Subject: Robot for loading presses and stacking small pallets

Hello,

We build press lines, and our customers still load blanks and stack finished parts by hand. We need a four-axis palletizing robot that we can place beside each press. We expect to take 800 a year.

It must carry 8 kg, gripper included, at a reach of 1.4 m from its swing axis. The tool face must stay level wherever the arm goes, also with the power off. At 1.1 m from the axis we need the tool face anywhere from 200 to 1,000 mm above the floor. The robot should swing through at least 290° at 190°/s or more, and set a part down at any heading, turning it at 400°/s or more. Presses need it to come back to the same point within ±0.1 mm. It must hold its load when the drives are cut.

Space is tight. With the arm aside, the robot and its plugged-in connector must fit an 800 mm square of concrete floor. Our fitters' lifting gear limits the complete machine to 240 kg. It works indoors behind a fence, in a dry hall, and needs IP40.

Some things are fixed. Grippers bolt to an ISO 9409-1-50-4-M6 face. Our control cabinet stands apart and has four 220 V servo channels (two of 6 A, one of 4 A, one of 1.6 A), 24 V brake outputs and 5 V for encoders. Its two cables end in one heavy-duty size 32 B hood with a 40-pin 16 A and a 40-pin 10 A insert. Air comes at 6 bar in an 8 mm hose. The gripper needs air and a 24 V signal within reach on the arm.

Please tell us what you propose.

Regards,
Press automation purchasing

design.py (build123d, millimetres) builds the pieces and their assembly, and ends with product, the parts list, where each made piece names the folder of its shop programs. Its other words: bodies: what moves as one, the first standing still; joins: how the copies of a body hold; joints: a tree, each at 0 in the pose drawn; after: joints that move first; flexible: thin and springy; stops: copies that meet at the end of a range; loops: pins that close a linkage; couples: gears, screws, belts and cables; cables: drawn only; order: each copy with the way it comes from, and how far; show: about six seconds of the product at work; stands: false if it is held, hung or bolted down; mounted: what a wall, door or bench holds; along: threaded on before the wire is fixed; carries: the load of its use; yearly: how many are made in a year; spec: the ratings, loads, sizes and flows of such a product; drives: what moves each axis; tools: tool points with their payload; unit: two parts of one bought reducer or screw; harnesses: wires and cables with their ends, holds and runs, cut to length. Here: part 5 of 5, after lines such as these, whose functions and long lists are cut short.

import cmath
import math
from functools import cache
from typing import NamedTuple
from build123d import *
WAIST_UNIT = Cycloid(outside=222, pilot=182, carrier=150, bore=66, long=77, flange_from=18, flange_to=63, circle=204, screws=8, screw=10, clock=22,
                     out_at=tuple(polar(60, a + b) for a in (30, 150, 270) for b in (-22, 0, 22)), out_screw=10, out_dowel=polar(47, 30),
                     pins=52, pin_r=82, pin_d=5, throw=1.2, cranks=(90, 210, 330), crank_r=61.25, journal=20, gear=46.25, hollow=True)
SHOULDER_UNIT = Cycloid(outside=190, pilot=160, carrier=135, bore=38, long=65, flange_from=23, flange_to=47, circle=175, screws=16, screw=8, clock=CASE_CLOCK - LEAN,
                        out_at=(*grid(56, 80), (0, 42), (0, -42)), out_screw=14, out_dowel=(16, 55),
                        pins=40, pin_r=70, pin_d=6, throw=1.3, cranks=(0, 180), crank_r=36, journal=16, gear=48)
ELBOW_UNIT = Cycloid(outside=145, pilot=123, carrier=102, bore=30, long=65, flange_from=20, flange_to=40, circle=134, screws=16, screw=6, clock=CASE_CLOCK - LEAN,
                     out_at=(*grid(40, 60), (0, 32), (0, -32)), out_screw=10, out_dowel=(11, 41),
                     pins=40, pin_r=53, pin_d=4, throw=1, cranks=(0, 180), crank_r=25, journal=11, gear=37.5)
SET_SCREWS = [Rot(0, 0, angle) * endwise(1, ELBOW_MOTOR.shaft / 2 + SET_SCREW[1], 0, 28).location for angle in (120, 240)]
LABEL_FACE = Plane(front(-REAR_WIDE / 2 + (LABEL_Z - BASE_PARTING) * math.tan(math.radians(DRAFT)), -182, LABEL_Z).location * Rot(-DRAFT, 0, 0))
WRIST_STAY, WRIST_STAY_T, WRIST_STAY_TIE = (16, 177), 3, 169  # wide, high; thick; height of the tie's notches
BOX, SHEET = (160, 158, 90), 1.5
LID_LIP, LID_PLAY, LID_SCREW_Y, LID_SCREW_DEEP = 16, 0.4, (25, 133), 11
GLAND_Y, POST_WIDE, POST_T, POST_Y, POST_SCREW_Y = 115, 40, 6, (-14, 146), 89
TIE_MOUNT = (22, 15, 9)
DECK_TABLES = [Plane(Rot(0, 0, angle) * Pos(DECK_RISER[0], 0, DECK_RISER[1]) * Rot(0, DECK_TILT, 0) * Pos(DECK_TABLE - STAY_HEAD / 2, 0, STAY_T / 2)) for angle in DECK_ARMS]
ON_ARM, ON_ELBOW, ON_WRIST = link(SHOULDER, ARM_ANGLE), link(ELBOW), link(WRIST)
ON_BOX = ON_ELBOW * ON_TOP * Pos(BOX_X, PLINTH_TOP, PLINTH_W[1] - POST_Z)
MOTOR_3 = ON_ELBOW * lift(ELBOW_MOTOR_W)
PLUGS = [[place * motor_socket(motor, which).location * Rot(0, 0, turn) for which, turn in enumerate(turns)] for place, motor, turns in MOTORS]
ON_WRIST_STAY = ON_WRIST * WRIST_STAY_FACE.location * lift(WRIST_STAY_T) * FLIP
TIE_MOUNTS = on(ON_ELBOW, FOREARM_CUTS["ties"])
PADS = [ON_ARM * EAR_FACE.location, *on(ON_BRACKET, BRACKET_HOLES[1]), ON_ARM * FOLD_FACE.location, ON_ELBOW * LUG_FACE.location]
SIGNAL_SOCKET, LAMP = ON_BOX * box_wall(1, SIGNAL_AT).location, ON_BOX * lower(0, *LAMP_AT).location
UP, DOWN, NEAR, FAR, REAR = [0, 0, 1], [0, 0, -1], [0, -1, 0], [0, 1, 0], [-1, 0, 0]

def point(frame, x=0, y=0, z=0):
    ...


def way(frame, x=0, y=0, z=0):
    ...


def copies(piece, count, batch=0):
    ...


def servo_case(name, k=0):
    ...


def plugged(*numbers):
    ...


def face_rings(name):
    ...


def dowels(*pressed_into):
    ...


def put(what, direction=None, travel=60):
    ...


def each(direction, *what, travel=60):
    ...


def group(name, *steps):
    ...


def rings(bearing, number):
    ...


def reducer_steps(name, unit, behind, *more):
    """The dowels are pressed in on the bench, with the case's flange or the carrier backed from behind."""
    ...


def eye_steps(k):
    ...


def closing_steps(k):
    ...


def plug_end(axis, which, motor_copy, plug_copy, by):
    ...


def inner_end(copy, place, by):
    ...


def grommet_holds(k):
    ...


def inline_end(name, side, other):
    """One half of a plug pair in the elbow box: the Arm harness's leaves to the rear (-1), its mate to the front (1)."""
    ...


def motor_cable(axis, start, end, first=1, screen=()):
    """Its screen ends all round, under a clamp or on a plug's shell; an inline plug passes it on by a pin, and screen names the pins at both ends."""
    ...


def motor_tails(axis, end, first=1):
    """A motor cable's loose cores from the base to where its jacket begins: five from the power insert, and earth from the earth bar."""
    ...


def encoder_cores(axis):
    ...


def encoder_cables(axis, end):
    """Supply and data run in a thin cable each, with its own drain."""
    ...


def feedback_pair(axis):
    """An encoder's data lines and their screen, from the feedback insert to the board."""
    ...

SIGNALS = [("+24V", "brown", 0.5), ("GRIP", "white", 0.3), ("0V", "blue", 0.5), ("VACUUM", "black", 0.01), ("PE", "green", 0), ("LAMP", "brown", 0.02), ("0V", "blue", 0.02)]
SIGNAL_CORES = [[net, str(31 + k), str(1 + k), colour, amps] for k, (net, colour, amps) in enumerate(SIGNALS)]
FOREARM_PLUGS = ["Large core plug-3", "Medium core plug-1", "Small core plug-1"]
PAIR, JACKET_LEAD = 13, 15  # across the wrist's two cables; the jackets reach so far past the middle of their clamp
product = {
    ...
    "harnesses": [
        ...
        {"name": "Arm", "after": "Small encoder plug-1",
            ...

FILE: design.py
         "runs": [
             # these let the connector plate be drawn 70 mm off
             {"via": ["power", 225, [-200, -38, 118], [-165, -58, 105], [-140, -36, 68], "power clamp"], "cover": "copper braid"},
             ["air in", 603, [-150, -68, 70], [-70, -60, 52], [-5, -45, 48], [18, -15, 70], [12, 0, 115], [11, 0, 160], [11, 0, 290], "deck"],
             {"via": ["feedback", 225, [-200, 8, 122], [-165, -5, 112], [-142, 8, 70], "signal clamp"], "cover": "twisted"},
             {"via": ["feedback", 175, [-195, 20, 72], [-160, 25, 62], "board 5"], "cover": "twisted"},
             {"via": ["bar", 235, [-205, 22, 66], [-170, -25, 58], "power clamp"], "cover": "twisted"},
             ["socket earth", 120, "bar"], ["bar", 275, [-205, 25, 130], [-130, 10, 132], [-85, 25, 140], "base earth"],
             *([f"board {k + 1}", long, "signal clamp"] for k, long in enumerate((170, 156, 142, 132))),
             {"via": ["power clamp", 374, [-42, -17, 50], [-7, -9, 78], [-6, -8, 160], [-6, -8, 290], "deck"], "cover": "copper braid"},
             {"via": ["signal clamp", 369, [-42, 17, 50], [-7, 9, 78], [-6, 8, 160], [-6, 8, 290], "deck"], "cover": "braid"},
             *({"via": ["deck", 86, f"jacket {k}"], "cover": "sleeve"} for k in (1, 2)),
             ["jacket 1", JACKET_LEAD, "branch 1", 222, [-130, 15, 333], [-180, 60, 318], "motor 1"],
             ["jacket 2", JACKET_LEAD, "branch 2", 305, [66, 110, 336], [72, 185, 308], [120, 214, 298], [165, 192, 292], "motor 2"],
             {"via": ["branch 1", 280, [-120, 22, 348], [-155, 75, 350], [-158, 128, 400], "encoder 1"], "cover": "sleeve"},
             {"via": ["branch 2", 195, [62, 105, 350], [66, 165, 338], "encoder 2"], "cover": "sleeve"},
             {"via": ["deck", 90, "jackets", JACKET_LEAD, "clamp 3", 462, [55, -108, 340], [112, -152, 290], [162, -154, 318], [178, -148, 410], [168, -140, 493], "clamp 1",
                      309, "clamp 2", 480, point(ON_ELBOW, 42, -95, 160), point(ON_ELBOW, 64, 0, 192), point(ON_ELBOW, 78, 110, 186), point(ON_ELBOW, 68, 190, 130), "gland"],
              "cover": "grey sleeve"},
             ["gland", 105, "air out"], ["gland", 110, "box earth"], ["gland", 130, point(ON_BOX, -35, 105, 50), "signals"],
             ["gland", 200, point(ON_BOX, -32, 102, 38), point(ON_BOX, -58, 60, 34), "wrist power"],
             ["gland", 190, point(ON_BOX, -35, 108, 56), point(ON_BOX, -55, 60, 54), "wrist encoder"],
             ["gland", 96, "power way", 186, "motor 3"], {"via": ["gland", 92, "encoder way", 218, "encoder 3"], "cover": "sleeve"}],
         "wires": [["PE", "socket earth.1", "bar.1", "2.5 mm2 green-yellow"], ["PE", "bar.2", "base earth.1", "2.5 mm2 green-yellow"],
                   ["PE", "bar.3", "box earth.1", "1.5 mm2 green-yellow PTFE flex"],
                   *motor_tails(1, "jacket 1"), *motor_tails(2, "jacket 2"), *motor_tails(3, "jackets"), *motor_tails(4, "jackets", 7),
                   ["+5V_IN", "feedback.1", "board 5.1", "AWG24 red", 0.6], ["GND", "feedback.2", "board 5.2", "AWG24 black", 0.6]],
         "cables": [
             motor_cable(1, "jacket 1", "motor 1"), motor_cable(2, "jacket 2", "motor 2"),
             motor_cable(3, "jackets", "motor 3"), motor_cable(4, "jackets", "wrist power", 7, screen=("12", "7")), *map(feedback_pair, (1, 2, 3, 4)),
             *(cable for axis in (1, 2, 3) for cable in encoder_cables(axis, f"encoder {axis}")), *encoder_cables(4, "wrist encoder"),
             {"kind": "4xAWG26 screened ETFE robot cable", "d": 3, "from": "feedback", "to": "signals", "cores": SIGNAL_CORES[:5]},
             {"kind": "2xAWG26 screened ETFE robot cable", "d": 2.7, "from": "feedback", "to": "signals", "cores": SIGNAL_CORES[4:]},
             {"kind": "PU hose 8x5", "d": 8, "from": "air in", "to": "air out"}]},
        {"name": "Box", "after": "@box",
         "ends": {"signals": inline_end("signals", 1, "Arm"),
                  "gripper": inner_end("Gripper socket-1", SIGNAL_SOCKET, "solder"), "lamp": inner_end("Lamp-1", LAMP, "solder")},
         "runs": [["signals", 70, "gripper"], {"via": ["signals", 150, point(ON_BOX, 30, 60, 64), point(ON_BOX, -25, 50, 66), "lamp"], "cover": "twisted"}],
         "wires": [[net, f"signals.{k}", f"gripper.{k}" if k <= 5 else f"lamp.{k - 5}", f"AWG24 {colour}", amps] for k, (net, colour, amps) in enumerate(SIGNALS, 1)]},
        {"name": "Wrist", "after": "Small encoder plug-2",
         "ends": {"wrist power": inline_end("wrist power", 1, "Arm"), "wrist encoder": inline_end("wrist encoder", 1, "Arm"),
                  "motor 4": plug_end(4, 0, "Wrist motor housing-1", "Small power plug-2", "M12 power 6"),
                  "encoder 4": plug_end(4, 1, "Wrist motor encoder-1", "Small encoder plug-2", "M12 8")},
         "holds": {**grommet_holds(0),
                   **{f"tie {k + 1}": {"tie": f"Tie mount-{k + 1}", "at": point(at, z=TIE_MOUNT[2] + PAIR / 2), "along": way(at, x=1)} for k, at in enumerate(TIE_MOUNTS)},
                   "stay": {"tie": "Wrist stay-1", "at": point(ON_WRIST_STAY, 2, WRIST_STAY_TIE, WRIST_STAY_T + PAIR / 2 + 1), "along": UP, "after": "Wrist stay screw-2"}},
         "runs": [["wrist power", 74, "power way", 86, "tie 1"], ["wrist encoder", 77, "encoder way", 86, "tie 1"],
                  ["tie 1", 101, "tie 2", 101, "tie 3", 101, "tie 4",
                   345, point(ON_WRIST, -45, 85, -10), point(ON_WRIST, -8, 160, -28), point(ON_WRIST, 45, 205, -42), "stay"],
                  ["stay", 99, "motor 4"], ["stay", 33, "encoder 4"]],
         "cables": [motor_cable(4, "wrist power", "motor 4", screen=("7", "6")),
                    {"kind": "6x0.2 screened twisted-pair robot cable", "d": 5.8, "from": "wrist encoder", "to": "encoder 4", "cores": encoder_cores(4)}]},
    ],
    "order": [
        group("turret",
              put("Turret-1"), *each(DOWN, "Tube seal-1", "Wave washer-1", travel=90), put(dowels("Turret-1"), NEAR),
              group("waist reducer", *reducer_steps("Waist", WAIST_UNIT, UP, "Centre gear-1", *rings("Gear", 1), *rings("Gear", 2))),
              put("@waist reducer", DOWN, 90), put(copies("Waist case screw", 8), DOWN, 70)),
        put("Base-1"), *each(FAR, *plugged(2)), *each(UP, "Waist face O-ring-1", "@turret"),
        group("tube", put("Cable tube-1"), put("Tube bush-1", DOWN)),
        *each(DOWN, copies("Waist carrier screw", 9), "Tube O-ring-1", travel=190), put("@tube", DOWN, 310),
        *each(DOWN, copies("Tube screw", 4), "Base stay-1", copies("Stay screw", 2), "Earth washer-1", "Earth screw-1", travel=160),
        *each(UP, "Tube bush-2", "Deck stay-1", copies("Stay screw", 5)[2:], *plugged(1, 3)),
        group("waist motor", put([*servo_case("Main", 0), "Main motor rotor-1", "Dust cap-1"]), *each(DOWN, "Waist pinion-1", "End washer-1", "Pinion screw-1")),
        *each(UP, "Main motor O-ring-1", "@waist motor", travel=90), put(copies("Waist motor screw", 4), UP, 170),
        group("shoulder reducer", *reducer_steps("Shoulder", SHOULDER_UNIT, FAR)),
        *each(NEAR, "@shoulder reducer", copies("Shoulder case screw", 16)), put(["Shoulder input seal-1", "Main motor O-ring-2"], FAR),
        group("shoulder motor", put([*servo_case("Main", 1), "Main motor rotor-2"]),
              *each(NEAR, "Shoulder input gear-1", "Shoulder gear washer-1", "Shoulder gear screw-1")),
        put("@shoulder motor", FAR, 110), put(copies("Shoulder motor screw", 4), FAR, 170),
        group("lower arm", put("Lower arm-1"), put(face_rings("Shoulder") + face_rings("Elbow"), FAR),
              *each(FAR, "Stop pin-1", "Stop washer-2", "Stop screw-2", "Stop sleeve-1", "Stop washer-1", "Stop screw-1")),
        *each(NEAR, "@lower arm", copies("Shoulder spreader", 2), copies("Shoulder screw", 6), "Stub shaft-1", copies("Stub screw", 4), *plugged(4, 5)),
        *each(way(PADS[0], z=1), "Buffer pad-1", "Pad screw-1", travel=20), *each(way(PADS[2], z=1), "Buffer pad-3", "Pad screw-3", travel=20),
        put(copies("Large core plug", 2), FAR, 20),
        group("forearm",
              put("Forearm-1"), *each(NEAR, "Circlip-1", rings("Wrist", 1), "Wrist shield-1"), *each(FAR, "Circlip-2", rings("Wrist", 2), "Wrist shield-2"),
              group("elbow reducer", *reducer_steps("Elbow", ELBOW_UNIT, FAR)),
              *each(NEAR, "@elbow reducer", copies("Elbow case screw", 16), "Buffer bracket-1", copies("Bracket screw", 2)),
              *each(UP, "Buffer pad-2", "Pad screw-2"), *each(FAR, ["Elbow input seal-1", "Elbow motor O-ring-1", *FOREARM_PLUGS], *plugged(6)),
              group("elbow motor", put([*servo_case("Elbow"), "Elbow motor rotor-1"]), put("Elbow input gear-1", NEAR),
                    *(put(f"Elbow gear screw-{k + 1}", way(MOTOR_3 * at, z=1), 15) for k, at in enumerate(SET_SCREWS))),
              put("@elbow motor", FAR, 110), put(copies("Elbow motor screw", 4), FAR, 170),
              *each(way(ON_BOX, y=1), copies("Tie mount", 4), copies("Tie mount screw", 4))),
        put("@forearm", FAR, 70), *each(NEAR, copies("Elbow spreader", 2), copies("Elbow screw", 6)),
        group("wrist",
              put("Wrist housing-1"), *each(FAR, "Pivot pin-3", copies("Pivot pin screw", 4, 2), travel=90), put("Wrist input seal-1", DOWN),
              put([*servo_case("Wrist"), "Wrist motor rotor-1"], UP, 150), put(copies("Wrist motor screw", 4), UP, 130),
              group("wrist reducer", put(["Circular spline-1", "Flexspline-1"]), put(dowels("Flexspline-1"), DOWN)),
              *each(DOWN, "Wave generator-1", "Small gear washer-1", "Wave generator screw-1", "Wrist O-ring-1", "@wrist reducer",
                    copies("Wrist reducer screw", 8), "Tool flange-1", copies("Tool flange screw", 8))),
        put("@wrist", [1, 0, 0], 70),
        group("near trunnion", put("Trunnion-1"), put("Wrist shim-1", FAR)), *each(NEAR, "@near trunnion", [*copies("Trunnion screw", 4), "Blanking screw-1"]),
        group("far trunnion", put("Trunnion-2"), put("Wrist shim-2", NEAR)), *each(FAR, "@far trunnion", [*copies("Trunnion screw", 4, 1), "Blanking screw-2"]),
        # the linkage goes on link by link, and the rocker's two pins close it
        group("rear rod",
              put("Rear rod-1"), *eye_steps(0), *eye_steps(1),
              group("anchor", put("Anchor plate-1"), put("Anchor pin-1", FAR), put(copies("Anchor pin screw", 4), NEAR)), put("@anchor", NEAR), *closing_steps(0)),
        *each(NEAR, "@rear rod", copies("Anchor screw", 4)),
        group("upper rod", put("Upper rod-1"), *eye_steps(2), *eye_steps(3)), put("@upper rod", NEAR), *closing_steps(3),
        group("rocker", put("Rocker-1"), *each(NEAR, "Hub circlip-1", rings("Hub", 2)), put(rings("Hub", 1), FAR),
              *each(way(PADS[3], z=1), "Buffer pad-4", "Pad screw-4", travel=20)),
        *each(NEAR, "Hub shield-1", "@rocker", "Hub locknut-1", "Hub cap-1", copies("Hub cap screw", 4)),
        *(step for k in (0, 1) for step in each(NEAR, f"Pivot pin-{k + 1}", copies("Pivot pin screw", 4, k), travel=90) + closing_steps(k + 1)),
        group("box",
              put("Elbow box-1"), put(["Earth stud-1", "Lamp-1"], FAR), *each(NEAR, ["Earth washer-2", "Panel nut-2"], "Earth nut-1", travel=90),
              put(["Air union-2", "Gripper socket-1"], way(ON_BOX, x=1)), put(["Air union nut-1", "Panel nut-1"], way(ON_BOX, x=-1), 20)),
        *each(way(ON_BOX, y=1), "@box", copies("Box screw", 4)),
        group("connector plate",
              put("Connector plate-1"), *each(REAR, ["Base socket-1", "Air union-1"], copies("Socket screw", 4)),
              *each([1, 0, 0], "Earth bar-1", copies("Earth bar screw", 2))),
        group("gland", put("Gland post-1"), put("Harness gland-1", FAR), put(copies("Post screw", 2, 1), NEAR)),
        {"put": ["@gland"], "path": [[0, -POST_T - 14, 0], [BOX[1] * v for v in way(ON_BOX, y=1)]]}, put(copies("Post screw", 2), NEAR, 15),
        *(put([f"{kind} plug-{k % 2 + 1}" for kind in kinds], way(PLUGS[k][0], z=1), 12)
          for k, kinds in enumerate(2 * [("Power", "Encoder")] + 2 * [("Small power", "Small encoder")])),
        *each(NEAR, copies("Saddle clamp", 2), copies("Clamp screw", 4)),
        *each(UP, "Trunk gland-1", copies("Screen clamp", 2), travel=200), put("Saddle clamp-3", UP, 30),
        *(put(screws, way(table.location, z=1), 45)
          for screws, table in zip((copies("Screen clamp screw", 2), copies("Screen clamp screw", 2, 1), copies("Clamp screw", 2, 2)), DECK_TABLES)),
        *each(DOWN, copies("Screen clamp", 2, 1), copies("Screen clamp screw", 4, 1)),
        put("Grommet-1", way(ON_BOX, x=1), 10), put("Grommet-2", FAR, 10), *each(FAR, "Wrist stay-1", copies("Wrist stay screw", 2)),
        *each(REAR, "@connector plate", copies("Connector plate screw", 4), "Plug hood-1"),
        group("hatch", put("Battery hatch-1"), put(copies("Standoff", 4), FAR), *each(NEAR, "Battery board-1", copies("Board screw", 4))),
        {"put": ["@hatch"], "path": [[0, 42, 0], [0, 0, 120]]}, put(copies("Hatch screw", 4), FAR, 20),
        group("lid", put("Box lid-1"), put(copies("Lid nut", 2), way(ON_BOX, x=1), 15), put(copies("Lid nut", 2, 1), way(ON_BOX, x=-1), 15)),
        {"put": ["@lid"], "path": [[0, -LID_LIP - 0.5, 0], [BOX[1] * v for v in way(ON_BOX, y=1)]]},
        put(copies("Lid screw", 2), way(ON_BOX, x=-1), 15), put(copies("Lid screw", 2, 1), way(ON_BOX, x=1), 15),
        *each(way(LABEL_FACE.location, z=1), "Rating plate-1", copies("Rating plate screw", 4)),
        # the bell stays open from below until the harness is clamped
        group("floor plate", put("Floor plate-1"), put(copies("Foot dowel", 2), UP)), put("@floor plate", DOWN),
        *each(UP, copies("Foot washer", 4), copies("Foot screw", 4), copies("Floor anchor", 8)),
    ],
    "show": [{"move": {"waist": -70, "shoulder": 62, "elbow": 8, "flange": 70}, "seconds": 1.4},
             {"move": {"waist": -70, "shoulder": 25, "elbow": 20, "flange": 70}, "seconds": 0.8},
             {"move": {"waist": 60, "shoulder": 35, "elbow": 45, "flange": -150}, "seconds": 1.5},
             {"move": {"waist": 60, "shoulder": 80, "elbow": 75, "flange": -150}, "seconds": 1},
             {"move": {"waist": 0, "shoulder": 0, "elbow": 0, "flange": 0}, "seconds": 1.4}],
    "stands": False,  # it is anchored to the floor, and works behind a fence whose gate switch cuts the drives
    "mounted": ["Floor plate-1", *copies("Floor anchor", 8)],
    "spec": {"grams": 150000 + 59000, "ip": 40},
}
